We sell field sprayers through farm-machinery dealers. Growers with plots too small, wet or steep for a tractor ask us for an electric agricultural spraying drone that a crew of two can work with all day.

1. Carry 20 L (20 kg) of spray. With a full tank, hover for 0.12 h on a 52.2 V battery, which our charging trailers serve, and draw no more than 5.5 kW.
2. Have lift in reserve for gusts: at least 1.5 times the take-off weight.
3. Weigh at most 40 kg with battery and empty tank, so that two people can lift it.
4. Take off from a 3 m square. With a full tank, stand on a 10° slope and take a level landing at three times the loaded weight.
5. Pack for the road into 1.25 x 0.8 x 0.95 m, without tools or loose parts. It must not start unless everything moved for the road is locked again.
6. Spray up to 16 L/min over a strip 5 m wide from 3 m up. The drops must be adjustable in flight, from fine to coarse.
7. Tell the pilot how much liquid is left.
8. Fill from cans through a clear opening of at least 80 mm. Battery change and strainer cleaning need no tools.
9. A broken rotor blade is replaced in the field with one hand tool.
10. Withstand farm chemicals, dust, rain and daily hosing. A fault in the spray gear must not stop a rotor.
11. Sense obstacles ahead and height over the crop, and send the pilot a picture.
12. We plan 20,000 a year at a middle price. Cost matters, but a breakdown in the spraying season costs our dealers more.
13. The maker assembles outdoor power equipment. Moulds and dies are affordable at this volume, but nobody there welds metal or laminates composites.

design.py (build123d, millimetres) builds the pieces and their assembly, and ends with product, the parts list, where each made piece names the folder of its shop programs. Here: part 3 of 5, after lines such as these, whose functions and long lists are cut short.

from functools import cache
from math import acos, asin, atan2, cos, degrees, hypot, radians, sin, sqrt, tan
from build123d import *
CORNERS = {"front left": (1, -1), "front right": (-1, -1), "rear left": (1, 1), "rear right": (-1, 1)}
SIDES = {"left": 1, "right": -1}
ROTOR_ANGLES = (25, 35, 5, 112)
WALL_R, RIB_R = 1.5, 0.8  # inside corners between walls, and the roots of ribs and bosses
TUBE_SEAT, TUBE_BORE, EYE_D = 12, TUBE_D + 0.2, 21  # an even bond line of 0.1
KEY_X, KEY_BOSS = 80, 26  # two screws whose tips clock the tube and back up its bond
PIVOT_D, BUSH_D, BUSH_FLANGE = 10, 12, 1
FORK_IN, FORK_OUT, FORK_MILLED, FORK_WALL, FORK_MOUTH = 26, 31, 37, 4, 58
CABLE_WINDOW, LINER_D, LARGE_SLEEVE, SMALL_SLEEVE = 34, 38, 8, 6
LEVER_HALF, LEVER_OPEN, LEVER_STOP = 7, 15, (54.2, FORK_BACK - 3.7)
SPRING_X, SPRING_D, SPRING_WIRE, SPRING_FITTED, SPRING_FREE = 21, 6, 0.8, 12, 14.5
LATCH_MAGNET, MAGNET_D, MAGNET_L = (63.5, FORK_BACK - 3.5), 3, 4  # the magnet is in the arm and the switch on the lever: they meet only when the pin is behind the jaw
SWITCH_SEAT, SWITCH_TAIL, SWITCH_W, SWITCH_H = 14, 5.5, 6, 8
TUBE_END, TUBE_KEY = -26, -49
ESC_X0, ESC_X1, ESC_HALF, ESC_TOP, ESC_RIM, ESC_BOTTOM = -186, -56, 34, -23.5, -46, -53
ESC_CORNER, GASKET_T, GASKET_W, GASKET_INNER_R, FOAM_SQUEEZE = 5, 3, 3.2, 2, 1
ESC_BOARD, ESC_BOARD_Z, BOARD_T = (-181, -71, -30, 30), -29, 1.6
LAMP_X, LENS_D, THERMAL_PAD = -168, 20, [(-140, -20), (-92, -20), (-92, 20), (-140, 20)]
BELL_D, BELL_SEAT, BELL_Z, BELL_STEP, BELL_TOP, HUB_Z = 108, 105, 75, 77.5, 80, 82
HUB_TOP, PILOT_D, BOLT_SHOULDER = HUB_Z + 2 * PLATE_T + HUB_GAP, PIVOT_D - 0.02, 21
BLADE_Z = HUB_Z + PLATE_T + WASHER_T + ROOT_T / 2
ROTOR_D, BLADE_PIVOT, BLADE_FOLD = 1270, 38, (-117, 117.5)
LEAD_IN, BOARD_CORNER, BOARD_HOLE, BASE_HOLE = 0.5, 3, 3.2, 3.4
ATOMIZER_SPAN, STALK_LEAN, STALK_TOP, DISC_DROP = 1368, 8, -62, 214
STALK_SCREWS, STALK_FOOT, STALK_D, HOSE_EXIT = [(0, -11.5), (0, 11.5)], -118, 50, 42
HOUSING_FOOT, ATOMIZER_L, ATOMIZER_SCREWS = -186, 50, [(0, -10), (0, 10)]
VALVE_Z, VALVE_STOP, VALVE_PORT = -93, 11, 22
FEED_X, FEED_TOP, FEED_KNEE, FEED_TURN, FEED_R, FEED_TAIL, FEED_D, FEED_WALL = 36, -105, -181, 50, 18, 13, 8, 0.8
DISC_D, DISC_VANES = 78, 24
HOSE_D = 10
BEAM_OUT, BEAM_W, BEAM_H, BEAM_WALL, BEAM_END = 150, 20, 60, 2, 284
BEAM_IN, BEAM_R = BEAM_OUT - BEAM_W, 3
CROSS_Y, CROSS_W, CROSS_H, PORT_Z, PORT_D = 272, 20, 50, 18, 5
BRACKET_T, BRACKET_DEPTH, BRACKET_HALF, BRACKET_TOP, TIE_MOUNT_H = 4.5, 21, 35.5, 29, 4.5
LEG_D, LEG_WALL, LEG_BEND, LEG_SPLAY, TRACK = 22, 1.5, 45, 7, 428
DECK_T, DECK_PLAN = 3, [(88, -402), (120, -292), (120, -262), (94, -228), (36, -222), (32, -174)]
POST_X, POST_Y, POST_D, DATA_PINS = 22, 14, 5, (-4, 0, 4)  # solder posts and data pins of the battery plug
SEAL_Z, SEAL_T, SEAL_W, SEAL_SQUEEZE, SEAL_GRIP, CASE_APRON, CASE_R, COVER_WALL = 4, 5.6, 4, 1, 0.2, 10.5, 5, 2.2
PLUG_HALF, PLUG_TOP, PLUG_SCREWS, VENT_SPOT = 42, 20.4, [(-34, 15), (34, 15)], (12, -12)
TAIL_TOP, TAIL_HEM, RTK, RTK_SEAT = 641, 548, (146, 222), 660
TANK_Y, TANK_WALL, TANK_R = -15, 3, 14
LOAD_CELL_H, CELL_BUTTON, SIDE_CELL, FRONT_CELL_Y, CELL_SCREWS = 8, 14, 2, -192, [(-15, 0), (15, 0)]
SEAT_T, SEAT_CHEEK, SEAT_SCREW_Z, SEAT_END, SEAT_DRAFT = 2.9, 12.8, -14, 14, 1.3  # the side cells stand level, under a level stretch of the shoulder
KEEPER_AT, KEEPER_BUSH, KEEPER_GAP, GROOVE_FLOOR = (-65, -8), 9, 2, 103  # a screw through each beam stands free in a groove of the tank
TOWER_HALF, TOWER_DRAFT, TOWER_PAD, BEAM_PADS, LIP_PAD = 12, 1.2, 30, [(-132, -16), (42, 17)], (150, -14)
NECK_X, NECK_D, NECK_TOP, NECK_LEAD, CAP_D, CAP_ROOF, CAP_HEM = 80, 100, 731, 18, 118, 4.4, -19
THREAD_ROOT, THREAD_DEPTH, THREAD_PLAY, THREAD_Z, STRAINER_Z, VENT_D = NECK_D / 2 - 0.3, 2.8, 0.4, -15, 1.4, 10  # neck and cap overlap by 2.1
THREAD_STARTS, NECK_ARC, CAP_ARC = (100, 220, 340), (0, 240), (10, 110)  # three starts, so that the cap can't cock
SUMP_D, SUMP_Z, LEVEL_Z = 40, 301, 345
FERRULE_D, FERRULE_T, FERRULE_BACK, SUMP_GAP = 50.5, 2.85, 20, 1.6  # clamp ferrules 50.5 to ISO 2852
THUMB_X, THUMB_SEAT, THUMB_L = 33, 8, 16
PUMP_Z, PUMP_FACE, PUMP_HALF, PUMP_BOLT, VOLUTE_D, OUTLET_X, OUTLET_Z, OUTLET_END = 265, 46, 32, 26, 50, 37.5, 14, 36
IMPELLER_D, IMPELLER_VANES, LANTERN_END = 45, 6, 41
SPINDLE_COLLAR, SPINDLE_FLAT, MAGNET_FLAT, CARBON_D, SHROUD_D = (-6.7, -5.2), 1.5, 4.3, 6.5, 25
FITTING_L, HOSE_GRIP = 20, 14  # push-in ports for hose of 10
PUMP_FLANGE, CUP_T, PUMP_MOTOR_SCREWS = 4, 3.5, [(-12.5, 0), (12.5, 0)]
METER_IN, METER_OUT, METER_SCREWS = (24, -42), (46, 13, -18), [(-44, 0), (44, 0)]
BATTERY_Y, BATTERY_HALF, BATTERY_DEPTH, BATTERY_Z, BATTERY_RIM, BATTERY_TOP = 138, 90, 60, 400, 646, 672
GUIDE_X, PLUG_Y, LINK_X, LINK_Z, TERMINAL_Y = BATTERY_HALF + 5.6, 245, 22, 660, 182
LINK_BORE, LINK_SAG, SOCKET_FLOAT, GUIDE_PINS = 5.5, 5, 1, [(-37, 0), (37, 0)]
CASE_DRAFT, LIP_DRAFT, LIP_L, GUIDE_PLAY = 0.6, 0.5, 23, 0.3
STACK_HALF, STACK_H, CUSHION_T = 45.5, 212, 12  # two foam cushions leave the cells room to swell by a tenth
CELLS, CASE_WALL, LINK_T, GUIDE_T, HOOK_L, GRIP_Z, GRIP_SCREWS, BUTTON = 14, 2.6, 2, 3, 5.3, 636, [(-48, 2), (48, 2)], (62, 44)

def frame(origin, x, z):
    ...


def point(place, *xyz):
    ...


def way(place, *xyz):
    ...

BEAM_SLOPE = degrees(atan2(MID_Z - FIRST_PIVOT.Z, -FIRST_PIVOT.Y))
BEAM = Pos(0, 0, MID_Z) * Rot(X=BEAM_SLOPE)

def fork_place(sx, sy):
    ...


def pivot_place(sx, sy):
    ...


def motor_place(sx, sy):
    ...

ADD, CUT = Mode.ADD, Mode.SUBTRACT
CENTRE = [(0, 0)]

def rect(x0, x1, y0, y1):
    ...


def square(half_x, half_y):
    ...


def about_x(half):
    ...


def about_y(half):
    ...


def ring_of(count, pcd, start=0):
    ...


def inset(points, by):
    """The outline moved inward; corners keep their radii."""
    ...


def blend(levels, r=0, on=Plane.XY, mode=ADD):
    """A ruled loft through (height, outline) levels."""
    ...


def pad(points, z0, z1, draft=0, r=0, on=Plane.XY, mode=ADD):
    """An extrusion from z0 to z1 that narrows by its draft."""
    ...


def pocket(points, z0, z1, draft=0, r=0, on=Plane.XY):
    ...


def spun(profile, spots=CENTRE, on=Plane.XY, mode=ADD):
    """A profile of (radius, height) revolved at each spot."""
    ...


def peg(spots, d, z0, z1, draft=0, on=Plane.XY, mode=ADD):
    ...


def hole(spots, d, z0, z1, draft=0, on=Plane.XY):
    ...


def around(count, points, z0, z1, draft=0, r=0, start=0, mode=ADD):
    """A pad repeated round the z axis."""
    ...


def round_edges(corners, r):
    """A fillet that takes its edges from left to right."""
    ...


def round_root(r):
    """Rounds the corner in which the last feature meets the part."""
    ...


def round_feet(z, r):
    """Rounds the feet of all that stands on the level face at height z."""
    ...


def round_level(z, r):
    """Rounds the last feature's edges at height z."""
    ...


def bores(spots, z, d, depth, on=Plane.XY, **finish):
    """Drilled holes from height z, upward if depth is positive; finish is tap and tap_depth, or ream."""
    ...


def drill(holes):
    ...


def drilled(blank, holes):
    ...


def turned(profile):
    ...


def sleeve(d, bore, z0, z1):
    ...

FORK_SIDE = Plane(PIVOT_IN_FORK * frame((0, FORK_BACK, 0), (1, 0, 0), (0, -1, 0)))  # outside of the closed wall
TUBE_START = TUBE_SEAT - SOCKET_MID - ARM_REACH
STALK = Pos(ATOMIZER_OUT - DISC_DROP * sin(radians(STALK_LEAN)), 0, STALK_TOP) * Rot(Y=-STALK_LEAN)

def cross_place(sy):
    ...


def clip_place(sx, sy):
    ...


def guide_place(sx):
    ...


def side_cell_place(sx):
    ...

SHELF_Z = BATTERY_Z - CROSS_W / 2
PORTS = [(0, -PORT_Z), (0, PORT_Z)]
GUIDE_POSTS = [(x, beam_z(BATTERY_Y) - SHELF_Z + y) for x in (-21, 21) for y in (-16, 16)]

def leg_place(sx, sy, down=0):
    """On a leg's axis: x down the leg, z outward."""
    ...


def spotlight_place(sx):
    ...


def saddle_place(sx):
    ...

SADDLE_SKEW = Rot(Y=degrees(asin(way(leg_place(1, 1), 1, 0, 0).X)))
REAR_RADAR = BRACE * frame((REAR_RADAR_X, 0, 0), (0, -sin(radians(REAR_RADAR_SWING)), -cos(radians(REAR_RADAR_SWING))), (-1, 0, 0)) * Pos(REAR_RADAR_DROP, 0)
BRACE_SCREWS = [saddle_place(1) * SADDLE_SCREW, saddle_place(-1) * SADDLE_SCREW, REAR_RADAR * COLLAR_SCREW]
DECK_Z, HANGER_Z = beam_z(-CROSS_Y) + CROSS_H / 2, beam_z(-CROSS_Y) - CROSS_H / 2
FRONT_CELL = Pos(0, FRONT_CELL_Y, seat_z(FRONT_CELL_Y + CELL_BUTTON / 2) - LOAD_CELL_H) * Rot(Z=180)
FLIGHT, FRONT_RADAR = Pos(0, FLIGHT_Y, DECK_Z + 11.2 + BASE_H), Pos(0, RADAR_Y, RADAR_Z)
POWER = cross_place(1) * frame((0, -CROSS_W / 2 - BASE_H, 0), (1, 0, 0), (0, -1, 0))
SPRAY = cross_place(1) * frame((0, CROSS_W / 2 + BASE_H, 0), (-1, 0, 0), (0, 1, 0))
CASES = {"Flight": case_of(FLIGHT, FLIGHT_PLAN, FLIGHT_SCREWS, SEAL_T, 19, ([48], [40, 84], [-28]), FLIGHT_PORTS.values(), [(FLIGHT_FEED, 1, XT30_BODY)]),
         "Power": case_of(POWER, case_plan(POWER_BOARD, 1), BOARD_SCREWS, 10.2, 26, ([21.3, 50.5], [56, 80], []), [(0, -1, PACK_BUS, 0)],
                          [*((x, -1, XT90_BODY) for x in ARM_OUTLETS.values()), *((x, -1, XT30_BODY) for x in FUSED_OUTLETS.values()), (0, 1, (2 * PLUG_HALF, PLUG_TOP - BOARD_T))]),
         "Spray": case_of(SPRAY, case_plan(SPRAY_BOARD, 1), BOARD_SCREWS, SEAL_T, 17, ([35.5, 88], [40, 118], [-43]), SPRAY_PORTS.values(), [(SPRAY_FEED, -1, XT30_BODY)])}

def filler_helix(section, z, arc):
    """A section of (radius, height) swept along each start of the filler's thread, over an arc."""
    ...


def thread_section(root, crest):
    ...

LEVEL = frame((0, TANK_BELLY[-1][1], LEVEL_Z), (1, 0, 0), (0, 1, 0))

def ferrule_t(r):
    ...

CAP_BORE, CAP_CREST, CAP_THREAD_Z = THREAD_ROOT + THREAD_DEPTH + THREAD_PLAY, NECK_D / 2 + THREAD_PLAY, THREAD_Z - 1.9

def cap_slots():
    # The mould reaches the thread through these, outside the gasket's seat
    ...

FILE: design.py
def make_filler_cap():
    r, bore, roof = CAP_D / 2, CAP_BORE, CAP_ROOF
    with BuildPart() as cap:
        spun([(VENT_D / 2, roof), (bore - 0.1, roof), (bore + 0.16, CAP_HEM), (bore + 2.7, CAP_HEM), (bore + 3, roof), (r, roof), (r - 0.1, roof + 2.6, 2), (VENT_D / 2, roof + 2.6)])
        add(cap_slots(), mode=CUT)
        add(filler_helix(thread_section(bore + 0.3, CAP_CREST), CAP_THREAD_Z, CAP_ARC))
        around(24, rect(bore + 2, r - 0.3, -2, 2), roof, -9, 1, 1)  # grip
        around(4, rect(9, CAP_CREST - 1.6, -1.8, 1.8), roof + 2, roof + 9, 2, 1, start=30)
        spun([(7.4, roof + 2), (10.4, roof + 2), (10, roof + 9.5), (7.8, roof + 9.5)])
        spun([(NECK_D / 2 - 5.4, roof), (NECK_D / 2 - 5.2, roof - 1.5), (NECK_D / 2 - 3.9, roof - 1.5), (NECK_D / 2 - 3.8, roof)])  # the gasket is stretched over this rim
    return cap.part


def make_cap_gasket():
    """Both filler gaskets are of soft sponge: 70 N, or under 4 N m at the cap, squeezes them by a third."""
    return sleeve(NECK_D, NECK_D - 8, -GASKET_T, 0)


def make_neck_gasket():
    """Stretched into the groove under the strainer's flange, it comes out with the strainer."""
    return sleeve(NECK_D, NECK_D - 9.4, -0.3, STRAINER_Z + 0.3)


def make_vent_valve():
    """Lets in the 16 L/min of air that replace the liquid, and no liquid out."""
    r = VENT_D / 2 + 0.2
    return turned([(3, 4.2), (7, 4.2), (7, 2.6), (r, 2.6), (r, 0), (6, 0), (4.5, -3), (1, -13), (0, -13), (0, -12), (3, -3)])


def make_filler_strainer():
    with BuildPart() as strainer:
        spun([(NECK_D / 2, 0), (NECK_D / 2, 1), (44.6, 1), (38, -69), (0, -69), (0, -70), (39, -70), (45.2, -4.5), (46.5, -2.2), (46.5, -1.8), (45.5, -1.8), (45.5, 0)])
        around(18, rect(10, 34, -0.6, 0.6), -71, -68, mode=CUT)  # mesh
    return strainer.part


def make_load_cell():
    """Its button swivels, and lies flat on the draft of the tank's shoulder."""
    with BuildPart() as cell:
        pad(square(20, 8), 0, 4, r=2)
        peg(CENTRE, CELL_BUTTON + 1, 4, LOAD_CELL_H + 1)
        pocket(square(9, 20), 0, 3, on=Plane(Pos(0, -CELL_BUTTON / 2, LOAD_CELL_H) * Rot(X=SEAT_DRAFT)))
        hole(CELL_SCREWS, 3.2, 0, 4)
    return cell.part

SEAT_SIDES = [frame((s * (SEAT_CHEEK + SEAT_SCREW_Z / 120), 0, SEAT_SCREW_Z), (0, 1, 0), (s, 0, 0)) for s in (-1, 1)]
SEAT_HOLES = [h for p in SEAT_SIDES for h in bores(CENTRE, 0, 3.6, -4, Plane(p))]


def seat_moulding():
    with BuildPart() as seat:
        pad(square(20, 8), 0, -3, 1, 2)
        pad(square(SEAT_CHEEK, 7.6), 0, SEAT_SCREW_Z - 6, 0.6, 1)
        peg(CELL_SCREWS, 6.4, 0, -10, 1)
        hole(CELL_SCREWS, 2.4, 0, -10, 0.5)
        pocket(square(BEAM_W / 2 + 0.03, 30), 0, -30, -0.55, on=Plane(Pos(0, 0, -SEAT_T) * Rot(X=BEAM_SLOPE)))
    return seat.part


def make_cell_seat():
    return drilled(seat_moulding(), SEAT_HOLES)


def make_keeper_bush():
    r = KEEPER_BUSH / 2 + 0.03
    return turned([(3, 1), (6.5, 1), (6.5, 0), (r, 0), (r, LEAD_IN - BEAM_W), (r - LEAD_IN, -BEAM_W), (3, -BEAM_W)])


def make_sump_clamp():
    """One half. Undone by hand, the clamp lets the pumps down with their strainer, and frees the tank."""
    bore, groove, half = SUMP_D / 2 + 1.5, FERRULE_D / 2 + 0.8, 6.4
    with BuildPart() as clamp:
        spun(about_x([(groove + 2.5, half, 2), (bore, half), *((r, SUMP_GAP / 2 + ferrule_t(r)) for r in (bore, groove))]))
        for s in (-1, 1):
            pad(rect(s * (groove + 0.2), s * (THUMB_X + 5), 0, THUMB_SEAT), -4, 4)
        pocket(rect(-50, 50, -50, 0.5), -half, half)
        hole([(THUMB_X, 0)], 4.4, 0, -THUMB_SEAT, on=Plane.XZ)
        hole([(-THUMB_X, 0)], 4, 0, -THUMB_SEAT, on=Plane.XZ)
    return clamp.part


def make_thumb_screw():
    return turned([(0, -THUMB_L), (2, -THUMB_L), (2, 0), (4, 0), (4, 22), (6, 22), (6, 30), (0, 30)])


def make_sump_gasket():
    """Moulded onto the strainer's flange; its skirt is stretched round the pump's ferrule."""
    r = FERRULE_D / 2
    return turned([(15, -1), (r - 0.15, -1), (r - 0.15, -3), (r + 0.7, -3), (r + 0.7, 1), (15, 1)])


def bumper(d, high):
    """Seven of them stand round the tank, with play left when it is full, so that it can be weighed."""
    return turned([(0, 0), (d / 2, 0), (0.4 * d, high, d / 10), (0, high)])


def make_level_switch():
    return turned([(0, -22), (5.5, -16), (6.6, -7.6), (6, -7), (6, 1.5), (12, 1.5), (12, 4), (7, 4), (7, 12), (0, 12)])


def make_level_grommet():
    """Barbed behind the tank's wall; the switch's stem squeezes it by a sixth."""
    return turned([(5.75, 1.5), (11, 1.5), (11, 0), (8.15, 0), (8.15, -3.5), (8.9, -3.6), (7.4, -7), (5.75, -7)])


# ---- Pumps; z runs outward from the casing's face
PUMPS = Pos(0, TANK_Y, PUMP_Z)
PUMP_BOLTS = [(x, y) for x in (-PUMP_BOLT, PUMP_BOLT) for y in (-PUMP_BOLT, PUMP_BOLT)]
VOLUTE = [(0, 0), (9.6, 0), (10, PUMP_FACE - 20), (VOLUTE_D / 2 - 0.3, PUMP_FACE - 15, WALL_R), (VOLUTE_D / 2, PUMP_FACE), (0, PUMP_FACE)]
RISER_TOP = SUMP_Z - SUMP_GAP - PUMP_Z
RISER = [(0, 0), (8.2, 0), (8.6, 18), (14, RISER_TOP), (0, RISER_TOP)]
OUTLETS = [frame((sx * OUTLET_X, OUTLET_END, OUTLET_Z), (1, 0, 0), (0, 1, 0)) for sx in SIDES.values()]
CASING_HOLES = [h for p in OUTLETS for h in bores(CENTRE, 0, 9, -12, Plane(p), tap=10, tap_depth=10, pitch=1)]


def pump_place(sx):
    return PUMPS * frame((sx * PUMP_FACE, 0, 0), (0, 1, 0), (sx, 0, 0))


def casing_moulding():
    top, back, half = RISER_TOP, PUMP_FACE - PUMP_FLANGE, PUMP_HALF
    with BuildPart() as casing:
        for sx in (-1, 1):
            pad(square(half, half), -PUMP_FLANGE - 1, 0, 1, 6, Plane(PUMPS.inverse() * pump_place(sx)))
        pocket(about_y([(back + 0.13, -half - 8), (back - 0.27, 0), (back + 0.13, half + 8)]), -40, 40)
        spun([(0, -back - 1), *about_x([(VOLUTE_D / 2 + 3, -back - 1), (VOLUTE_D / 2 + 3, 17.7 - PUMP_FACE, WALL_R + 3), (13, 22.4 - PUMP_FACE, WALL_R)]), (0, back + 1)], on=Plane.YZ)
        round_root(WALL_R)
        spun([(0, 0), (11.6, 0), (11.6, 17.5), (15.2, top - 4.8, WALL_R), (21, top - ferrule_t(21)), (FERRULE_D / 2, top - FERRULE_T), (FERRULE_D / 2, top), (0, top)])
        round_root(WALL_R)
        peg(about_y([(OUTLET_X, OUTLET_Z)]), 14.6, -2, -OUTLET_END, 0.55, Plane.XZ)
        hole(about_y([(OUTLET_X, OUTLET_Z)]), 7.9, -OUTLET_END, -10, 0.55, Plane.XZ)
        for sx in (-1, 1):
            spun(VOLUTE, on=Plane((0, 0, 0), z_dir=(sx, 0, 0)), mode=CUT)
            hole(PUMP_BOLTS, 4.5, sx * PUMP_FACE, sx * (back - 1), 0.6, Plane.YZ)
        spun(RISER, mode=CUT)
        reach = PUMP_FACE + SPINDLE_COLLAR[0]
        for root, tip in ((square(10.2, 1.4), square(3.4, 1)), (rect(-1.4, 1.4, -10.2, 3.4), square(1, 3.4))):  # spider
            blend([(-reach, tip), (0, root), (reach, tip)], on=Plane.YZ)
        for sx in (-1, 1):  # front seats of the spindles
            peg(CENTRE, 7.4, sx * reach, 0, -0.5, Plane.YZ)
            hole(CENTRE, 4.12, sx * reach, sx * 1.5, 0.5, Plane.YZ)
    return casing.part


def make_pump_casing():
    return drilled(casing_moulding(), CASING_HOLES)


def make_hose_fitting():
    with BuildPart() as fitting:
        pad(hexagon(17), 0, 6)
        spun([(0, -8), (5, -8), (5, 0), (8, 0), (8, FITTING_L - 3), (6.5, FITTING_L - 3), (6.5, FITTING_L - 1.5), (8, FITTING_L - 1.5), (8, FITTING_L), (0, FITTING_L)])
        hole(CENTRE, 7, -8, FITTING_L)
        hole(CENTRE, HOSE_D, FITTING_L - HOSE_GRIP, FITTING_L)
    return fitting.part


def make_outlet_strainer():
    with BuildPart() as strainer:
        spun([(11.4, -4), (13, -4), (13.8, -SUMP_GAP), (15, -SUMP_GAP), (15, -0.1), (12.4, -0.1), (11.5, 30), (0, 30), (0, 29), (10.5, 29)])  # its flange lies between the ferrules
        around(12, rect(5, 14, -0.6, 0.6), TANK_WALL, 31, mode=CUT)  # mesh
    return strainer.part


def make_pump_cup():
    with BuildPart() as cup:
        pad(square(PUMP_HALF, PUMP_HALF), 0, CUP_T, 1, 6)
        peg(CENTRE, 27.4, CUP_T, 25, 0.6)
        round_feet(CUP_T, WALL_R)
        spun([(0, 0), (12.2, 0), (11.9, 23, RIB_R), (4.2, 23, RIB_R), (4, 16), (2.03, 16), (2.03, 23), (0, 23)], mode=CUT)
        pad(rect(SPINDLE_FLAT + 0.03, 3, -2, 2), 23, 16.5, 0.5)  # keeps the spindle from turning
        spun([(26.6, 0), (29.4, 0), (29.4, 1.5, 0.4), (26.6, 1.5, 0.4)], mode=CUT)  # groove for the O-ring 54 x 2
        hole(PUMP_BOLTS, 4.4, 0, CUP_T, -1)
    return cup.part


def make_pump_spindle():
    front, back = SPINDLE_COLLAR
    with BuildPart() as spindle:
        spun([(0, front - 6), (1.6, front - 6), (2, front - 5.6), (2, front), (4, front), (4, back), (2, back), (2, 22.4), (1.6, 22.8), (0, 22.8)])
        pocket(rect(SPINDLE_FLAT, 3, -2, 2), 16.2, 23)
    return spindle.part


def make_impeller_bush():
    r, face = CARBON_D / 2 + 0.04, SPINDLE_COLLAR[1] + 0.2
    return turned([(2.02, face), (4.5, face), (4.5, -3.5), (r, -3.5), (r, 15.3), (r - 0.4, 15.7), (2.02, 15.7)])


def make_inner_magnet():
    with BuildPart() as magnet:
        spun(rect(5, 11, 1, 14))
        for s in (-1, 1):  # flats that drive the impeller
            pad(rect(s * MAGNET_FLAT, s * 6, -3, 3), 1, 14)
    return magnet.part


IMPELLER_HOLES = bores(CENTRE, 15.6, CARBON_D - 0.2, -21, ream=CARBON_D)


def impeller_outside():
    """Radial vanes, since the two pumps turn in opposite senses about their own axes. They are open beyond the small shroud, which leaves 13 N of thrust."""
    r = IMPELLER_D / 2
    with BuildPart() as impeller:
        spun([(2.6, -3.5), (SHROUD_D / 2, -3.5), (SHROUD_D / 2 - 0.1, -1), (11.1, -1), (11, 1), (11, 14), (7, 14), (6.9, 15.6), (2.8, 15.6)])
        around(IMPELLER_VANES, rect(7, r - 0.6, -1.1, 1.1), -3.5, -14.5, 0.8)
        around(IMPELLER_VANES, rect(7, r - 0.6, -1.1, 1.1), -3.5, -1, 0.8)
    return impeller.part


def make_impeller():
    with BuildPart() as impeller:
        add(impeller_outside())
        add(make_inner_magnet(), mode=CUT)
        drill(IMPELLER_HOLES)
    return impeller.part


def make_pump_lantern():
    with BuildPart() as lantern:
        pad(square(PUMP_HALF, PUMP_HALF), CUP_T, 2 * CUP_T, 1, 6)
        peg(CENTRE, 47, 2 * CUP_T - 1, LANTERN_END, 1.5)
        round_root(WALL_R)
        fillet(lantern.edges().sort_by(Axis.Z)[-1], WALL_R)
        hole(CENTRE, 42.4, CUP_T, LANTERN_END - 3, 1.5)
        round_level(LANTERN_END - 3, WALL_R)
        hole(CENTRE, 12.2, LANTERN_END - 3, LANTERN_END)
        hole(PUMP_MOTOR_SCREWS, 3.3, LANTERN_END - 3, LANTERN_END)
        hole(PUMP_BOLTS, 4.4, CUP_T, 2 * CUP_T, -1)
    return lantern.part


def make_pump_motor():
    z = LANTERN_END
    with BuildPart() as motor:
        spun([(2.53, z - 2), (6, z - 2), (6, z), (21, z), (21, z + 36, 4), (0, z + 36), (0, z + 30), (2.53, z + 30)])
        hole(PUMP_MOTOR_SCREWS, 3, z, z + 7)
    return motor.part


def make_outer_magnet():
    return turned([(14.5, 4.5), (19, 4.5), (19, 29), (7, 29), (7, 36), (2.49, 36), (2.49, 26), (14.5, 26)])


METER = Pos(0, BATTERY_Y, BATTERY_Z - CROSS_W)


def make_flow_meter():
    inlets = about_y([(METER_IN[0], 0)])
    with BuildPart() as meter:
        pad(square(36, 22), 0, -32, r=5)
        pad(square(50, 8), 0, -3, r=4)
        peg(inlets, 16, -30, METER_IN[1])
        peg([METER_OUT[1:]], 16, -METER_OUT[0], METER_OUT[0], on=Plane.YZ)
        hole(inlets, 8, METER_IN[1], -14)
        hole(inlets, HOSE_D, METER_IN[1], METER_IN[1] + HOSE_GRIP)
        for s in (-1, 1):
            pocket(rect(s * 19, s * 29, -5, 18), -23, -13)
            hole([METER_OUT[1:]], 8, s * 24, s * METER_OUT[0], on=Plane.YZ)
            hole([METER_OUT[1:]], HOSE_D, s * (METER_OUT[0] - HOSE_GRIP), s * METER_OUT[0], on=Plane.YZ)
        hole(METER_SCREWS, 4.5, 0, -3)
    return meter.part


# ---- Atomizer
def side_screws(z, r):
    return [frame((0, s * r, z), (1, 0, 0), (0, s, 0)) for s in (-1, 1)]


VALVE_SCREWS, HOUSING_SCREWS = side_screws(VALVE_Z, STALK_D / 2 - 0.2), side_screws(STALK_FOOT + 5, STALK_D / 2)
VALVE_SLOT = about_y([(9.5, STALK_FOOT - 1), (7.3, VALVE_Z + 15)])  # for the valve's ports
STALK_HOLES = [h for p in VALVE_SCREWS + HOUSING_SCREWS for h in bores(CENTRE, 0, 3.2, -3, Plane(p))]
HOUSING_HOLES = [h for p in HOUSING_SCREWS for h in bores(CENTRE, -2, 2.3, -5, Plane(p))]


def stalk_body(wall):
    return turned([(0, -2 * wall), (17.2 - wall, -2 * wall, 0.75 * wall), (18 - wall, -48, 20), (STALK_D / 2 - 0.5 - wall, -70, 14), (STALK_D / 2 - wall, STALK_FOOT), (0, STALK_FOOT)])


def stalk_moulding():
    with BuildPart() as stalk:
        add(stalk_body(0))
        add(stalk_body(2), mode=CUT)
        peg(STALK_SCREWS, 8.4, -3, -13, 1)
        hole(STALK_SCREWS, 2.9, 0, -13, 0.5)
        hole(CENTRE, 12, 0, -4, 1)
        pocket(VALVE_SLOT, 15, 30, on=Plane.YZ)
    return stalk.part


def make_atomizer_stalk():
    return drilled(stalk_moulding(), STALK_HOLES)


def housing_moulding():
    r, z, foot = STALK_D / 2, STALK_FOOT, HOUSING_FOOT
    with BuildPart() as housing:
        spun([(5, foot), (21, foot, 2), (r - 0.8, foot + 22), (r, z), (r - 2.1, z), (r - 2.3, z + 10), (r - 4.2, z + 10), (r - 5.1, foot + 26), (18.3, foot + 2.5), (5, foot + 2.5)])
        pad(rect(r - 2, FEED_X, -2, 2), z, z - 14, 1)
        peg([(FEED_X, 0)], 14, z, z - 15, 1)
        hole([(FEED_X, 0)], FEED_D + 0.06, z, z - 15, -0.6)
        for s in (-1, 1):  # ribs for the cross screws
            blend([(foot + 2, rect(-3.8, 3.8, s * 18.4, s * 19.6)), (z + 10, rect(-3, 3, s * 19.1, s * (r - 3.2)))])
        hole(ATOMIZER_SCREWS, 3.3, foot, foot + 2.5)
    return housing.part


def make_atomizer_housing():
    return drilled(housing_moulding(), HOUSING_HOLES)


def make_solenoid_valve():
    z = VALVE_Z
    with BuildPart() as valve:
        peg([(6, 0)], 26, z - 14, z + 22)
        peg([(0, z)], 8, -22.2, 22.2, on=Plane.XZ)
        for s in (-1, 1):
            peg([(0, z + 7 * s)], 12, 10, FEED_X, on=Plane.YZ)
            peg([(FEED_X, 0)], 14, z + 0.5 * s, z + VALVE_PORT * s)
            hole([(FEED_X, 0)], FEED_D, z + 3 * s, z + VALVE_PORT * s)
            hole([(0, z + 7 * s)], 7, 10, FEED_X, on=Plane.YZ)
            hole([(0, z)], 3, s * 15, s * 23, on=Plane.XZ)
        hole([(FEED_X, 0)], HOSE_D, z + VALVE_STOP, z + VALVE_PORT)
        hole([(10, 0)], 7.5, z - 11, z + 11)
    return valve.part


def feed_corners():
    reach = FEED_R * tan(radians(FEED_TURN / 2))
    knee = Vector(FEED_X, 0, FEED_KNEE - reach)
    return [Vector(FEED_X, 0, FEED_TOP), knee, knee - Vector(sin(radians(FEED_TURN)), 0, cos(radians(FEED_TURN))) * (reach + FEED_TAIL)]


def make_feed_pipe():
    with BuildPart() as pipe:
        with BuildLine() as path:
            FilletPolyline(*feed_corners(), radius=FEED_R)
        with BuildSketch(Plane((FEED_X, 0, FEED_TOP))):
            Circle(FEED_D / 2)
            Circle(FEED_D / 2 - FEED_WALL, mode=CUT)
        sweep(path=path.wire())
    return pipe.part


def make_atomizer_motor():
    z = HOUSING_FOOT + 2.5
    with BuildPart() as motor:
        spun([(3.03, z - 2), (4.9, z - 2), (4.9, z), (18, z), (18, z + ATOMIZER_L, 3), (0, z + ATOMIZER_L), (0, z + 30), (3.03, z + 30)])
        hole(ATOMIZER_SCREWS, 3, z, z + 7)
    return motor.part


DISC_SEAT = 6 - DISC_DROP


def make_atomizer_shaft():
    with BuildPart() as shaft:
        peg(CENTRE, 6, DISC_SEAT, HOUSING_FOOT + 32.4)
        pocket(rect(2.5, 4, -3, 3), DISC_SEAT, DISC_SEAT + 10)
        hole(CENTRE, 3, DISC_SEAT, DISC_SEAT + 9)
    return shaft.part


DISC_SCREWS = ring_of(3, 62)


def make_atomizer_disc():
    z, r = -DISC_DROP, DISC_D / 2
    with BuildPart() as socket:
        peg(CENTRE, 6.02, DISC_SEAT, DISC_SEAT + 8, -0.6)
        pocket(rect(2.51, 4, -3, 3), DISC_SEAT, DISC_SEAT + 8, 0.6)
    with BuildPart() as disc:
        spun([(1.7, z + 3), (4, z + 3), (6, z), (r, z), (r - 0.1, z + 2), (9, z + 2), (5.8, z + 6), (5.5, DISC_SEAT + 8), (1.7, DISC_SEAT + 8)])
        around(DISC_VANES, rect(26, r - 1, -0.7, 0.7), z + 2, DISC_SEAT, 1.5)
        peg(DISC_SCREWS, 5, z + 2, DISC_SEAT, 1.5)
        hole(DISC_SCREWS, 1.8, DISC_SEAT, z, 0.5)
        add(socket.part, mode=CUT)
    return disc.part


def make_disc_ring():
    """The upper layer: its teeth break the sheet from the vanes a second time."""
    r = DISC_D / 2
    with BuildPart() as ring:
        spun([(25, DISC_SEAT), (r + 3, DISC_SEAT), (r + 2.6, DISC_SEAT + 1.6), (25.2, DISC_SEAT + 1.6)])
        around(DISC_VANES, rect(r + 0.8, r + 2.6, -1.6, 1.6), DISC_SEAT, DISC_SEAT - 5, 2, start=180 / DISC_VANES)
        hole(DISC_SCREWS, 2.5, DISC_SEAT, DISC_SEAT + 2)
    return ring.part


# ---- Battery
BATTERY = Pos(0, BATTERY_Y, 0)
BATTERY_HEAD = about_y([(BATTERY_HALF, -BATTERY_DEPTH), (BATTERY_HALF, BATTERY_DEPTH + 4), (56, 125)])
TERMINALS = [(x, y - BATTERY_Y) for y in (TERMINAL_Y, PLUG_Y) for x in (-LINK_X, LINK_X)]
LINK_HOLES, CUSHION_PLAN, SOCKET_PLAN = [(0, 0), (0, PLUG_Y - TERMINAL_Y)], square(78, 102), square(PLUG_HALF, 11)
SOCKET_FLANGE = square(PLUG_HALF + 6, 14.2)
CONTACTS = [rect(x - 0.75, x + 0.75, -6, 6) for s in (-1, 1) for x in range(6 * s, 32 * s, 5 * s)]


def case_shrink(height):
    """How far the tapered case lies inside the battery's outline, at a height over the shelf's middle."""
    return 0.3 + (BATTERY_RIM - SHELF_Z - height) * tan(radians(CASE_DRAFT))


def lip_at(height):
    return BATTERY_DEPTH - case_shrink(height) + GUIDE_PLAY - LIP_L * tan(radians(LIP_DRAFT))


def make_battery_guide():
    """Lips and ribs follow the case's taper, and each begins with a ramp of 30 degrees. The hook opens with 30 N and holds 500 N."""
    half, top, hook, ramp = BATTERY_DEPTH + 7.5, 198, BATTERY_TOP - SHELF_Z + 0.1, tan(radians(30))
    low, high = lip_at(18), lip_at(top - 12)
    lip = [(low, 18), (low + GUIDE_T, 18), (high + GUIDE_T, top - 13), (high + GUIDE_T + 8.5 * ramp, top - 4.5), (high + 9 * ramp, top - 3), (high, top - 12)]
    plate = about_y([(34, -12), (half, 14), (half, top), (34, top), (28, top + 10), (15, top + 10), (13, hook + 14)])
    with BuildPart() as guide:
        pad(inset(plate, -3), 0, GUIDE_T)
        for s in (-1, 1):
            pad([(s * x, y) for x, y in lip], 0, -LIP_L, LIP_DRAFT)
            pad(rect(s * 41, s * 43.6, 10, 155), GUIDE_T, 11, 1.5)
            pad(rect(s * 5, s * 7.6, 150, hook + 8), GUIDE_T, 2 * GUIDE_T, 1.5)  # ribs of the tongue
            for y in (14, top - 30):
                rib = GUIDE_X - BATTERY_HALF + case_shrink(y + 18) - GUIDE_PLAY
                blend([(0, rect(s * 46, s * 48.6, y, y + 18 + rib / ramp)), (-rib, rect(s * 46.2, s * 48.4, y + 0.3, y + 18))])
        blend([(0, rect(-11, 11, hook, hook + 1 + HOOK_L / ramp)), (-HOOK_L, rect(-10.5, 10.5, hook + 0.05, hook + 1))])
        peg(GUIDE_POSTS, 10, BEAM_IN - GUIDE_X, GUIDE_T, -1.5)
        round_feet(0, WALL_R)
        round_feet(GUIDE_T, RIB_R)
        blend([(-LIP_L - 1, inset(plate, 0.4)), (-WALL_R, inset(plate, 0.05)), (0, plate), (GUIDE_T + 1, inset(plate, 0.1)), (50, inset(plate, 0.2))], 2, mode=Mode.INTERSECT)
        pocket(rect(-32, 32, 40, 140), GUIDE_T, 0, 1.5, 12)
        hole(GUIDE_POSTS, 7, 0, 19, 1.5)
        hole(GUIDE_POSTS, 3.6, BEAM_IN - GUIDE_X, 19, 0.5)
        hole([(z, 0) for _, z in PORTS], 6.5, 0, GUIDE_T)
    return guide.part


def make_battery_case():
    plan = square(BATTERY_HALF - 0.3, BATTERY_DEPTH - 0.3)
    with BuildPart() as case:
        pad(plan, BATTERY_RIM, BATTERY_Z, CASE_DRAFT, 8)
        round_level(BATTERY_Z, WALL_R + CASE_WALL)
        pad(inset(BATTERY_HEAD, -5), BATTERY_RIM, BATTERY_RIM - 3)
        round_root(WALL_R)
        blend([(BATTERY_RIM, BATTERY_HEAD), (BATTERY_RIM - 5, inset(BATTERY_HEAD, 0.1)), (BATTERY_Z - 1, inset(BATTERY_HEAD, 0.2))], 8, mode=Mode.INTERSECT)  # rim of the flange
        pocket(inset(plan, CASE_WALL), BATTERY_RIM, BATTERY_Z + CASE_WALL, CASE_DRAFT, 5.5)
        round_level(BATTERY_Z + CASE_WALL, WALL_R)
        pocket(inset(SOCKET_PLAN, -SOCKET_FLOAT), BATTERY_RIM, BATTERY_RIM - 3, r=1, on=Plane((0, PLUG_Y - BATTERY_Y, 0)))
    return case.part


def make_battery_lid():
    well, roof, socket = rect(-64, 64, -36, 30), BATTERY_TOP - CASE_WALL, PLUG_Y - BATTERY_Y
    with BuildPart() as lid:
        blend([(BATTERY_RIM, BATTERY_HEAD), (BATTERY_TOP - 3, inset(BATTERY_HEAD, 0.4)), (BATTERY_TOP, inset(BATTERY_HEAD, 3.4))], 8)
        for y in (-8, 0, 8):  # the left hook locks on these ribs, and a thumb frees it; the right ones slope, as a detent
            blend([(z, rect(80, GUIDE_X - back, y - half, y + half)) for z, back, half in ((BATTERY_RIM, 0.1, 1.6), (BATTERY_TOP - 1, 0.35, 1.35), (BATTERY_TOP, 1.1, 1.33))])
            blend([(z, rect(-x, -80, y - half, y + half)) for z, x, half in ((BATTERY_RIM, 93.3, 1.6), (BATTERY_TOP - 5, 93, 1.35), (BATTERY_TOP, GUIDE_X - HOOK_L, 1.3))])
        blend([(BATTERY_RIM, inset(BATTERY_HEAD, CASE_WALL)), (roof - 1.5, inset(BATTERY_HEAD, CASE_WALL + 0.4)), (roof, inset(BATTERY_HEAD, CASE_WALL + 1.9))], 5.5, mode=CUT)
        for s in (-1, 1):  # the socket's flange slides under these
            pad(rect(s * (PLUG_HALF + 2.2), s * (PLUG_HALF + 4.6), socket - 11, socket + 11), roof + 1, BATTERY_RIM + 2 * GASKET_T - FOAM_SQUEEZE, 0.6)
            round_root(RIB_R)
        pad(inset(well, -CASE_WALL), BATTERY_TOP - 1, GRIP_Z - CASE_WALL, 2, 12)
        round_root(WALL_R)
        round_edges(lid.faces().sort_by(Axis.Z)[0].edges(), WALL_R + CASE_WALL)
        pocket(well, BATTERY_TOP, GRIP_Z, 2, 9.5)
        round_level(GRIP_Z, WALL_R)
        hole(GRIP_SCREWS, 4.4, GRIP_Z - 3, GRIP_Z)
        hole(GRIP_SCREWS, 7.1, GRIP_Z, GRIP_Z - 0.75)  # for O-rings 5 x 1
        hole([BUTTON], 14.4, BATTERY_TOP - 3, BATTERY_TOP)
    return lid.part


def make_battery_handle():
    (x, y), top = GRIP_SCREWS[1], BATTERY_TOP
    with BuildPart() as handle:
        blend([(top - 10, rect(-x - 12, x + 12, y - 11, y + 11)), (top - 2, rect(-x - 11.7, x + 11.7, y - 10.7, y + 10.7)), (top, rect(-x - 10, x + 10, y - 9, y + 9))], 7)
        pocket(rect(-x - 9, x + 9, y - 8, y + 8), top - 10, top - 3, 2, 4)
        round_level(top - 3, WALL_R)
        peg(GRIP_SCREWS, 9.4, GRIP_Z, top - 2, -1)
        round_root(RIB_R)
        hole(GRIP_SCREWS, 3.7, GRIP_Z, top - 3, 0.6)
    return handle.part


def make_cell_pack():
    z, top = BATTERY_Z + CASE_WALL, BATTERY_Z + CASE_WALL + STACK_H
    with BuildPart() as pack:
        pad(square(84, STACK_HALF), z, top, r=6)
        round_level(z, WALL_R)
        for k in range(1, CELLS):  # seams between the pouch cells
            y = STACK_HALF * (2 * k / CELLS - 1)
            for s in (-1, 1):
                pocket(rect(s * 82, s * 90, y - 0.4, y + 0.4), z, top)
        pad(square(80, 53), top, GRIP_Z - 11, r=4)  # management board, potted
        peg(TERMINALS[:2], 16, top, LINK_Z)
        peg([BUTTON], 14, top, BATTERY_TOP)
        hole(TERMINALS[:2], 5, LINK_Z - 10, LINK_Z)
    return pack.part


def make_cell_cushion():
    with BuildPart() as cushion:
        pad(CUSHION_PLAN, 0, CUSHION_T, r=CASE_R)
    return cushion.part


def make_battery_link():
    """Slack braid, so that the socket can float."""
    end = LINK_HOLES[1][1]
    line = [(-10, 0), (11, 0), (22, -LINK_SAG), (end - 27, -LINK_SAG), (end - 16, 0), (end + 10, 0)]
    with BuildPart() as link:
        pad(line + [(y, z + LINK_T) for y, z in line[::-1]], -10, 10, on=Plane.YZ)
        hole(LINK_HOLES, LINK_BORE, 0, LINK_T)
    return link.part


def make_socket_gasket():
    with BuildPart() as gasket:
        pad(SOCKET_FLANGE, 0, GASKET_T, r=2)
        pocket(SOCKET_PLAN, 0, GASKET_T, r=1)
    return gasket.part


def make_battery_socket():
    with BuildPart() as socket:
        pad(SOCKET_PLAN, TAIL_TOP + 1, LINK_Z, r=1)
        pad(SOCKET_FLANGE, BATTERY_RIM + GASKET_T - FOAM_SQUEEZE, BATTERY_RIM + 2 * GASKET_T - FOAM_SQUEEZE, r=2)
        hole(GUIDE_PINS, 5.1, TAIL_TOP, TAIL_TOP + 17)
        hole([(0, y) for y in DATA_PINS], 1.5, TAIL_TOP, TAIL_TOP + 8)
        for slot in CONTACTS:
            pocket(slot, TAIL_TOP, TAIL_TOP + 11)
        hole([(x, 0) for x, _ in TERMINALS[:2]], 5, LINK_Z - 7, LINK_Z)
    return socket.part


PLUG_BOARD = Plane(Pos(0, -PLUG_Y) * POWER)


def make_battery_plug():
    with BuildPart() as plug:
        pad(rect(-PLUG_HALF, PLUG_HALF, *(point(POWER, 0, 0, z).Y - PLUG_Y for z in (PLUG_TOP, BOARD_T))), TAIL_TOP - 32, TAIL_TOP)  # 1 short of the socket: the shelf carries the battery
        for blade in CONTACTS:
            pad(blade, TAIL_TOP, TAIL_TOP + 10)
        spun([(0, TAIL_TOP), (2.5, TAIL_TOP), (2.5, TAIL_TOP + 11), (0.6, TAIL_TOP + 16), (0, TAIL_TOP + 16)], GUIDE_PINS)  # these line the socket up before a blade touches
        peg([(0, y) for y in DATA_PINS], 1.5, TAIL_TOP, TAIL_TOP + 7)
        hole(PLUG_SCREWS, 4, PLUG_TOP, PLUG_TOP - 8, on=PLUG_BOARD)
    return plug.part


# ---- Standard parts and small bought units
CAP_HEADS = {3: (5.5, 3, 2.5), 4: (7, 4, 3), 5: (8.5, 5, 4), 6: (10, 6, 5)}  # ISO 4762: across, high, key
BUTTON_HEADS = {3: (5.7, 1.65, 2), 4: (7.6, 2.2, 2.5), 5: (9.5, 2.75, 3), 6: (10.5, 3.3, 4)}  # ISO 7380
PAN_HEADS = {2.2: (4.2, 1.8, 1.5), 2.9: (5.5, 2.4, 2), 3.5: (6.6, 2.9, 2.5), 4.2: (8, 3.5, 3)}


def hexagon(flats):
    return ring_of(6, flats / cos(radians(30)))


@cache
def screw(name):
    kind, size = name.split()
    d, length = map(float, size.lstrip("M").split("x"))
    across, high, key = {"ISO4762": CAP_HEADS, "ISO7380": BUTTON_HEADS, "TAPPING": PAN_HEADS}[kind][d]
    tip, taper = (0.1 * d, 0.8 * d) if kind == "TAPPING" else (0.39 * d, 0.12 * d)
    rim, crown = {"ISO4762": (0.9, 0.45), "ISO7380": (0.25, 0.27), "TAPPING": (0.58, 0.33)}[kind]
    with BuildPart() as part:
        spun([(0, -length), (tip, -length), (d / 2, taper - length), (d / 2, 0), (across / 2, 0), (across / 2, rim * high), (crown * across, high), (0, high)])
        pocket(hexagon(key), 0.45 * high, high)
    return part.part


def nut(d, flats, high, collar=0):
    with BuildPart() as part:
        pad(hexagon(flats), 0, high)
        if collar:
            peg(CENTRE, flats - 0.8, high, high + collar, 20)
        hole(CENTRE, d, 0, high + collar)
    return part.part


def shoulder_bolt(shoulder, thread):
    r = PIVOT_D / 2 - 0.02
    with BuildPart() as bolt:
        spun([(0, -shoulder - thread), (3.4, -shoulder - thread), (4, 0.6 - shoulder - thread), (4, -shoulder), (r - 0.4, -shoulder), (r, 0.4 - shoulder), (r, 0), (8, 0), (8, 4.5, 1), (0, 4.5)])
        pocket(hexagon(5), 1, 4.5)
    return bolt.part


def make_blade_nut():
    """Clinched into the lower plate; the bolt's shoulder is tightened on its shank."""
    shank = HUB_TOP - BOLT_SHOULDER - HUB_Z
    return turned([(4, shank), (PIVOT_D / 2 + 0.03, shank), (PIVOT_D / 2 + 0.03, 0), (7, 0), (7, -5, 0.8), (4, -5)])


def dowel(d, length):
    return turned([(0, 0), (d / 2 - 0.5, 0), (d / 2, 0.5), (d / 2, length - 0.5), (d / 2 - 0.5, length), (0, length)])


def make_pivot_bush():
    return turned([(PIVOT_D / 2 + 0.02, FORK_IN - 12), (BUSH_D / 2 - 0.4, FORK_IN - 12), (BUSH_D / 2 + 0.02, FORK_IN - 11.4), (BUSH_D / 2 + 0.02, FORK_IN - BUSH_FLANGE),
                   (9, FORK_IN - BUSH_FLANGE), (9, FORK_IN - 0.1), (PIVOT_D / 2 + 0.02, FORK_IN - 0.1)])


def make_latch_spring():
    return sleeve(SPRING_D, SPRING_D - 2 * SPRING_WIRE, 0, SPRING_FITTED)


def make_latch_switch():
    with BuildPart() as switch:
        pad(rect(-SWITCH_TAIL, LATCH_MAGNET[0] - LEVER_STOP[0] + 2, -SWITCH_W / 2, SWITCH_W / 2), 0, SWITCH_H, r=1)
        hole(CENTRE, 3.2, 0, SWITCH_H)
    return switch.part


def make_thermal_pad():
    with BuildPart() as sheet:
        pad(THERMAL_PAD, -0.25, 3.25, r=2)
    return sheet.part


def cable_bush(hole_d, cable_d):
    return turned([(cable_d / 2, 0), (hole_d / 2 + 0.3, 0), (hole_d / 2 - 0.1, 7), (cable_d / 2, 7)])


def make_tie_mount():
    with BuildPart() as mount:
        pad(square(6, 6), 0, 1.5, r=1.5)
        pad(square(4.5, 2.5), 1.5, TIE_MOUNT_H, r=0.5)
        pocket(square(2.6, 4), 1.5, 3.3)
    return mount.part


# ---- Places of the copies, corner by corner and side by side
OVER = Rot(X=180)


def at(places, spots=CENTRE, z=0, turn=Location()):
    return [place * Pos(x, y, z) * turn for place in places for x, y in spots]


FORKS, PIVOTS, MOTORS, CLIPS, LEGS = ([place(*c) for c in CORNERS.values()] for place in (fork_place, pivot_place, motor_place, clip_place, leg_place))
GUIDES, SADDLES, SPOTLIGHTS, PUMP_ENDS, SIDE_CELLS = ([place(sx) for sx in SIDES.values()] for place in (guide_place, saddle_place, spotlight_place, pump_place, side_cell_place))
HANDS = [sx * sy for sx, sy in CORNERS.values()]  # 1: the rotor turns anticlockwise, and the fork lies upside down
UPRIGHT = [p * (OVER if hand > 0 else Location()) for p, hand in zip(PIVOTS, HANDS)]
FORK_BASES, FORK_WALLS, SADDLE_AXES = at(FORKS, turn=Plane.YZ.location), at(FORKS, turn=FORK_SIDE.location), at(SADDLES, turn=SADDLE_SKEW)
SADDLE_HEAD = sqrt((LEG_D / 2 - LEG_WALL)**2 - (LARGE_SLEEVE / 2)**2) - BEAM_W  # the sleeve stands on the tube's far wall
SWITCHES = [p * Pos(*LEVER_STOP, hand * SWITCH_SEAT) * (Location() if hand > 0 else OVER) for p, hand in zip(PIVOTS, HANDS)]
SPRINGS = at(FORK_WALLS, [(SPRING_X, 0)], -1)
KEYS = [m * Pos(TUBE_START - TUBE_SEAT + KEY_X, 0) * turn * Pos(0, 0, KEY_BOSS) for m in MOTORS for turn in (Location(), OVER)]
ROTORS = [Pos(m.position) * Rot(Z=angle) for m, angle in zip(MOTORS, ROTOR_ANGLES)]
BLADES = [r * Rot(Z=turn) * Pos(BLADE_PIVOT, 0, BLADE_Z) for r in ROTORS for turn in (0, 180)]

STALKS = [m * STALK for m in MOTORS[2:]]
CROSSES, RADARS, CELL_SEATS = [cross_place(-1), cross_place(1)], [FRONT_RADAR, REAR_RADAR], [*SIDE_CELLS, FRONT_CELL]
BEAM_ENDS = [c * frame((sx * BEAM_OUT, 0, 0), (0, sx, 0), (sx, 0, 0)) for sx in SIDES.values() for c in CROSSES]
BUNGS, SEALS = (at([m * Plane.YZ.location for m in MOTORS], z=x) for x in (TUBE_END, ESC_X1))
W, X, Y, UP, DOWN = Location(), (1, 0, 0), (0, 1, 0), (0, 0, 1), (0, 0, -1)
WORLD = [W]


def tie_seats():
    """Each cable tie mount with the copy that carries it"""
    seats = {f"trunk {n}": ("Side beam-2", BEAM * frame((-BEAM_IN, y, z), Y, X)) for n, (y, z) in enumerate([(75, -12), (-15, 0), (-110, 10)], 1)}
    for k, (side, sx) in enumerate(SIDES.items(), 1):
        seats |= {f"{side} pair {n}": (f"Side beam-{k}", BEAM * frame((sx * 139, y, -BEAM_H / 2), Y, DOWN)) for n, y in enumerate((-110, 0, 110), 1)}
        seats |= {f"{side} {name}": ("Cross beam-2", CROSSES[1] * frame((sx * x, -CROSS_W / 2, -17), UP, (0, -1, 0))) for name, x in (("cell", 97), ("antenna", 113))}
        seats |= {side + " cell lead": (f"Side beam-{k}", BEAM * frame((sx * 139, 158, BEAM_H / 2), Y, UP)), side + " pump": ("Battery shelf-1", METER * frame((sx * 75, 0, 0), Y, DOWN)),
                  side + " hose": (f"Battery guide-{k}", GUIDES[k - 1] * frame((-sx * 12, 28, GUIDE_T), (-sx, 0.8, 0), UP))}
    return seats | {"level": ("Battery shelf-1", METER * frame((-59, 0, 0), Y, DOWN))}


TIE_SEATS = tie_seats()
PAD_SEATS = {"Tank pad": [("Nose deck-1", frame((0, FRONT_CELL_Y + TOWER_HALF, DECK_Z + DECK_T), X, Y) * Rot(X=TOWER_DRAFT) * Pos(0, -TOWER_PAD)),
                          *((f"Side beam-{k}", BEAM * frame((sx * BEAM_IN, *BEAM_PADS[0]), Y, (-sx, 0, 0))) for k, sx in enumerate(SIDES.values(), 1))],
             "Side bumper": [(f"Side beam-{k}", BEAM * frame((sx * BEAM_IN, *BEAM_PADS[1]), Y, (-sx, 0, 0))) for k, sx in enumerate(SIDES.values(), 1)],
             "Rear bumper": [(f"Battery guide-{k}", GUIDES[k - 1] * frame((-sx * (lip_at(LIP_PAD[0]) + GUIDE_T + LIP_PAD[1] * tan(radians(LIP_DRAFT))), *LIP_PAD), Y, (-sx, 0, 0))) for k, sx in enumerate(SIDES.values(), 1)]}
SEAT_SCREWS = [cell * p for cell in SIDE_CELLS for p in SEAT_SIDES]
KEEPERS = [BEAM * frame((sx * BEAM_OUT, *KEEPER_AT), Y, (sx, 0, 0)) for sx in SIDES.values()]
SUMP, FITTINGS = Pos(0, TANK_Y, SUMP_Z - SUMP_GAP / 2), [PUMPS * p for p in OUTLETS]
SUMP_HALVES = [SUMP, SUMP * Rot(Z=180)]
CUSHIONS = [BATTERY * frame((0, s * STACK_HALF, BATTERY_Z + CASE_WALL + STACK_H / 2), X, (0, s, 0)) for s in (-1, 1)]


def copies(name, count=1, group=0):
    """The names of one group's copies, where each group has so many."""
    return [f"{name}-{group * count + k + 1}" for k in range(count)]


def one(name, k=0):
    return f"{name}-{k + 1}"


def socket_of(k):
    return one("Arm socket " + list(SIDES)[k % 2], k // 2)


def blade_of(j):
    return one("Blade ccw" if HANDS[j // 2] > 0 else "Blade cw", j // 4 * 2 + j % 2)


def lens_of(k):
    return one("Green lens" if k > 1 else "Red lens", k % 2)


# ---- Order of assembly
def put(names, place=None, side=(0, 0, 1), travel=40):
    step = {"put": [names] if isinstance(names, str) else names}
    return step if place is None else {**step, "from": way(place, *side), "travel": travel}


def group(name, *steps):
    return {"group": name, "steps": list(steps)}


def past_radar(name):
    return {"put": [name], "path": [(0, 0, 25), (0, 17.3, 0), (0, 0, 220)]}


def radar_steps(k):
    r = RADARS[k]
    return [put(one("Radar base", k), r), put(one("Radar module", k), r), put(copies("Radar screw", 4, k), r, DOWN, 100), put(one("Radar dome", k), r, travel=130)]


def frame_steps():
    def bolted(k, sx):
        return [*(put(one("Beam spacer", 2 * k + j), BEAM, (0, sy, 0), 30) for j, sy in enumerate((-1, 1))), put(copies("Beam screw", 4, k), W, (sx, 0, 0))]

    steps = [put("Side beam-1"), put(copies("Cross beam", 2), W, (-1, 0, 0)), *bolted(0, 1), put("Side beam-2", W, (-1, 0, 0)), *bolted(1, -1)]
    for k, corner in enumerate(CORNERS):
        steps += [put([one("Window liner", k), *copies("Large sleeve", 4, k)], FORK_BASES[k]), put(one("Hinge fork", k), FORK_BASES[k]), put(copies("Arm buffer", 2, k), FORK_WALLS[k], DOWN, 15),
                  put(one("Leg bracket " + corner), FORKS[k], (-1, 0, 0), 60), put(copies("Fork screw", 4, k), FORKS[k], (-1, 0, 0), 70),
                  put(one("Arm clip", k), CLIPS[k], (1, 0, 0)), put(copies("Clip screw", 2, k), CLIPS[k], (1, 0, 0)), put(one("Clip liner", k), CLIPS[k], travel=22)]
    steps += [group("cradle", put("Battery shelf-1"), *(s for k in (0, 1) for s in (put(one("Battery guide", k), GUIDES[k]), put(copies("Shelf screw", 2, k), GUIDES[k])))),
              {"put": ["@cradle"], "path": [way(BEAM, 0, -60, 0), (0, 0, 260)]}, *(put(copies(name, 4, k), GUIDES[k]) for k in (0, 1) for name in ("Small sleeve", "Guide screw")),
              *(put(one("Tie mount", k), seat, travel=10) for k, (_, seat) in enumerate(TIE_SEATS.values()))]
    for k, (side, sx) in enumerate(SIDES.items()):
        saddle, light = SADDLES[k] * SADDLE_SKEW, SPOTLIGHTS[k]
        steps += [group(side + " leg", put(one("Landing loop " + side)), put(one("Brace saddle", k), saddle), put(one("Saddle nut", k), SADDLES[k]),
                        put(one("Large sleeve", 16 + k), saddle, DOWN), put(one("Saddle screw", k), saddle, DOWN), put(copies("Small sleeve", 2, 4 + k), light, DOWN),
                        put(one("Spotlight housing", k), light), put(copies("Spotlight screw", 2, k), light, DOWN), put(one("Spotlight bush", k), light),
                        put([one("Spotlight module", k), one("Spotlight lenses", k)], light)),
                  put(f"@{side} leg", W, (sx, 0, 0), 25), *(put(names, LEGS[c]) for c in (k, k + 2) for names in (one("Leg cap", c), copies("Leg screw", 2, c)))]
        if k == 0:
            steps += [group("rear radar", put("Radar bracket-1"), *radar_steps(1), put("Leg brace-1", W, (-1, 0, 0), 100), put("Brace screw-3", BRACE_SCREWS[2])), put("@rear radar", W, (-1, 0, 0))]
    return steps + [put(one("Brace screw", k), BRACE_SCREWS[k], travel=15) for k in (0, 1)]


def arm_steps(k):
    m, p, n = MOTORS[k], PIVOTS[k], k + 1
    bearing = [[one("Motor bearing outer", j), one("Motor bearing inner", j)] for j in (2 * k, 2 * k + 1)]
    return [group(f"bell {n}", put(one("Motor bell", k)), put(one("Motor shaft", k), m, travel=50), put(one("Magnet ring", k), m, DOWN), put(one("Motor cover", k), m), put(copies("Cover screw", 3, k), m),
                  put(bearing[1], m, DOWN), put(one("Bearing spacer", k), m, DOWN)),
            group(f"motor {n}", put(one("Stator carrier", k)), put(bearing[0], m, DOWN), put(one("Bearing spring", k), m), put(one("Stator", k), m), put(f"@bell {n}", m, travel=50),
                  put(one("Shaft washer", k), m, DOWN), put(one("Shaft screw", k), m, DOWN), put(one("Motor mount", k), m, DOWN), put(copies("Motor screw", 4, k), m, DOWN, 55)),
            group(f"arm {n}", put(socket_of(k)), put(one("Pivot bush", 2 * k), p), put(one("Pivot bush", 2 * k + 1), p, DOWN), put(one("Catch pin", k), p), put(one("Latch magnet", k), UPRIGHT[k], DOWN),
                  put(one("Arm tube", k), m, (1, 0, 0), 90), *(put(one("Key screw", j), KEYS[j]) for j in (2 * k, 2 * k + 1)),
                  put(f"@motor {n}", m), put(one("Tube clamp", k), m, DOWN), put(copies("Clamp screw", 4, k), m, DOWN), put(one("Controller case", k), m, DOWN), put(copies("Case screw", 2, k), m, DOWN),
                  *(put(one(name, k), m, DOWN) for name in ("Thermal pad", "Controller board", "Controller gasket")), put(one("Plug seal", k), SEALS[k], travel=12)),
            group(f"latch {n}", put(one("Latch lever", k)), *(put(one(name, k), SWITCHES[k], travel=20) for name in ("Latch switch", "Switch screw"))),
            put(one("Latch spring", k), SPRINGS[k], travel=5), {"put": [f"@latch {n}"], "path": [way(p, 0, -4, 0), way(p, 25, -20, 0)]}, put(one("Lever pin", k), UPRIGHT[k]),
            put(f"@arm {n}", p, Y, 90), put(one("Pivot bolt", k), UPRIGHT[k], travel=80), put(one("Pivot nut", k), UPRIGHT[k], DOWN, 20)]


def lid_steps(k):
    return [group(f"lid {k + 1}", put(one("Controller lid", k)), put(lens_of(k), W)), put(f"@lid {k + 1}", W, DOWN), put(copies("Lid screw", 8, k), W, DOWN)]


def electronics_steps():
    gimbal = ["Gimbal motor-1", "Pilot camera-1"]
    bases = [group(name + " tray", put(name + " base-1"), put(name + " base seal-1", c["place"])) for name, c in CASES.items()]
    return [*bases, group("power", put("Power board-1"), put("Battery plug-1", POWER)), put("@Power tray", POWER, travel=15), put("@power", POWER, travel=20), put(copies("Board screw", 4), POWER, travel=20),
            put("@Spray tray", SPRAY), put("Spray board-1", SPRAY), put(copies("Board screw", 4, 1), SPRAY),
            group("deck", put("Nose deck-1"), *radar_steps(0)), put("@deck", W), put(copies("Deck screw", 4), W), past_radar("@Flight tray"), put("Flight board-1", W, travel=30), put(copies("Flight screw", 5), W),
            put(copies("Cell seat", 2), W), *(put(one("Seat screw", k), p, travel=15) for k, p in enumerate(SEAT_SCREWS)),
            *(s for k, c in enumerate(CELL_SEATS) for s in (put(one("Load cell", k), c), put(copies("Cell screw", 2, k), c))),
            *(put(one(name, k), seat, travel=10) for name, seats in PAD_SEATS.items() for k, (_, seat) in enumerate(seats)), *(put(one("Keeper bush", k), p) for k, p in enumerate(KEEPERS)),
            group("belly", put("Lower shell-1"), put(["Radio module-1", "Lower stereo camera-1"], W, travel=110), put(copies("Module screw", 4), W, travel=90), put(copies("Radio aerial", 2), W, DOWN), put(copies("Aerial nut", 2), W),
                  put("Gimbal bracket-1", W, DOWN), put(copies("Bracket screw", 2), W, DOWN), put("Gimbal bush-1", W, DOWN),
                  put(gimbal, W, (-1, 0, 0), 60), put(copies("Gimbal screw", 2), W, (1, 0, 0), 15)),
            put("@belly", W, DOWN, 90), put(copies("Belly screw", 4), W, DOWN, 50), *cover_steps("Flight"), put("Membrane vent-1", W, travel=10)]


def tank_steps():
    steps = []
    for k, p in enumerate(PUMP_ENDS):
        steps += [group(f"impeller {k + 1}", put(one("Inner magnet", k)), put(one("Impeller", k), p, DOWN), put(one("Impeller bush", k), p, DOWN)),
                  group(f"wet end {k + 1}", put(one("Pump cup", k)), put(one("Pump seal", k), p, DOWN), put(f"@impeller {k + 1}", p, DOWN), put(one("Pump spindle", k), p, DOWN)),
                  group(f"pump drive {k + 1}", put(one("Pump lantern", k)), put([one("Pump motor", k), one("Pump motor shaft", k)], p), put(copies("Pump motor screw", 2, k), p, DOWN, 50), put(one("Outer magnet", k), p, DOWN))]
    pumps = [s for k, p in enumerate(PUMP_ENDS) for s in (put(f"@wet end {k + 1}", p), put(f"@pump drive {k + 1}", p), put(copies("Pump screw", 4, k), p),
                                                          *({"put": copies(name, 2, 2 * k + j), "path": [way(p, 0, 0, -10), (0, out, 0)]} for name in ("Pump washer", "Pump nut") for j, out in enumerate((-40, 40))))]
    return steps + [group("pumps", put("Pump casing-1"), *pumps, put(copies("Hose fitting", 2), W, Y), put(["Outlet strainer-1", "Sump gasket-1"], W)),
                    group("basket", put("Filler strainer-1"), put("Neck gasket-1", W, DOWN, 80)),
                    group("tank", put("Tank-1"), put("Level grommet-1", LEVEL), put("Level switch-1", LEVEL), put("@basket", W, travel=80)),
                    put("@tank", W, travel=460), *(put(one("Keeper screw", k), p, travel=50) for k, p in enumerate(KEEPERS)),
                    put("@pumps", W, DOWN), *(put(one(name, k), half, Y, 60) for name in ("Sump clamp", "Thumb screw") for k, half in enumerate(SUMP_HALVES)), put("Flow meter-1", W, DOWN), put(copies("Meter screw", 2), W, DOWN)]


def atomizer_steps(k):
    s, n = STALKS[k], k + 1
    return [group(f"disc {n}", put(one("Atomizer disc", k)), put(one("Disc ring", k), s), put(copies("Ring screw", 3, k), s)),
            group(f"atomizer {n}", put(one("Atomizer housing", k)), put([one("Atomizer motor", k), one("Atomizer shaft", k)], s, travel=105), put(copies("Atomizer screw", 2, k), s, DOWN),
                  put(one("Feed pipe", k), s, DOWN), put(f"@disc {n}", s, DOWN), put(one("Disc screw", k), s, DOWN)),
            group(f"stalk {n}", put(one("Motor guard", k + 2)), put(one("Atomizer stalk", k), s, DOWN), put(copies("Stalk screw", 2, k), s, travel=70), put(one("Solenoid valve", k), s, DOWN, 60),
                  *(put(one("Valve screw", 2 * k + j), s * p) for j, p in enumerate(VALVE_SCREWS)), put(f"@atomizer {n}", s, DOWN),
                  *(put(one("Housing screw", 2 * k + j), s * p) for j, p in enumerate(HOUSING_SCREWS)))]


def rotor_steps(k):
    """Stacked on the shaft's pilot; a blade is changed from above, by its one bolt."""
    plates, washers = copies("Clamp plate", 2, k), copies("Blade washer", 4, k)
    return [group(f"plate {k + 1}", put(plates[0]), put(copies("Blade nut", 2, k), W, DOWN)), put(f"@plate {k + 1}", W), put([one("Hub spacer", k), *washers[:2]], W), put([blade_of(2 * k), blade_of(2 * k + 1)], W),
            put(copies("Blade spring", 2, k), W), put(washers[2:], W), put(plates[1], W), put(copies("Hub screw", 4, k), W), put(copies("Blade bolt", 2, k), W)]
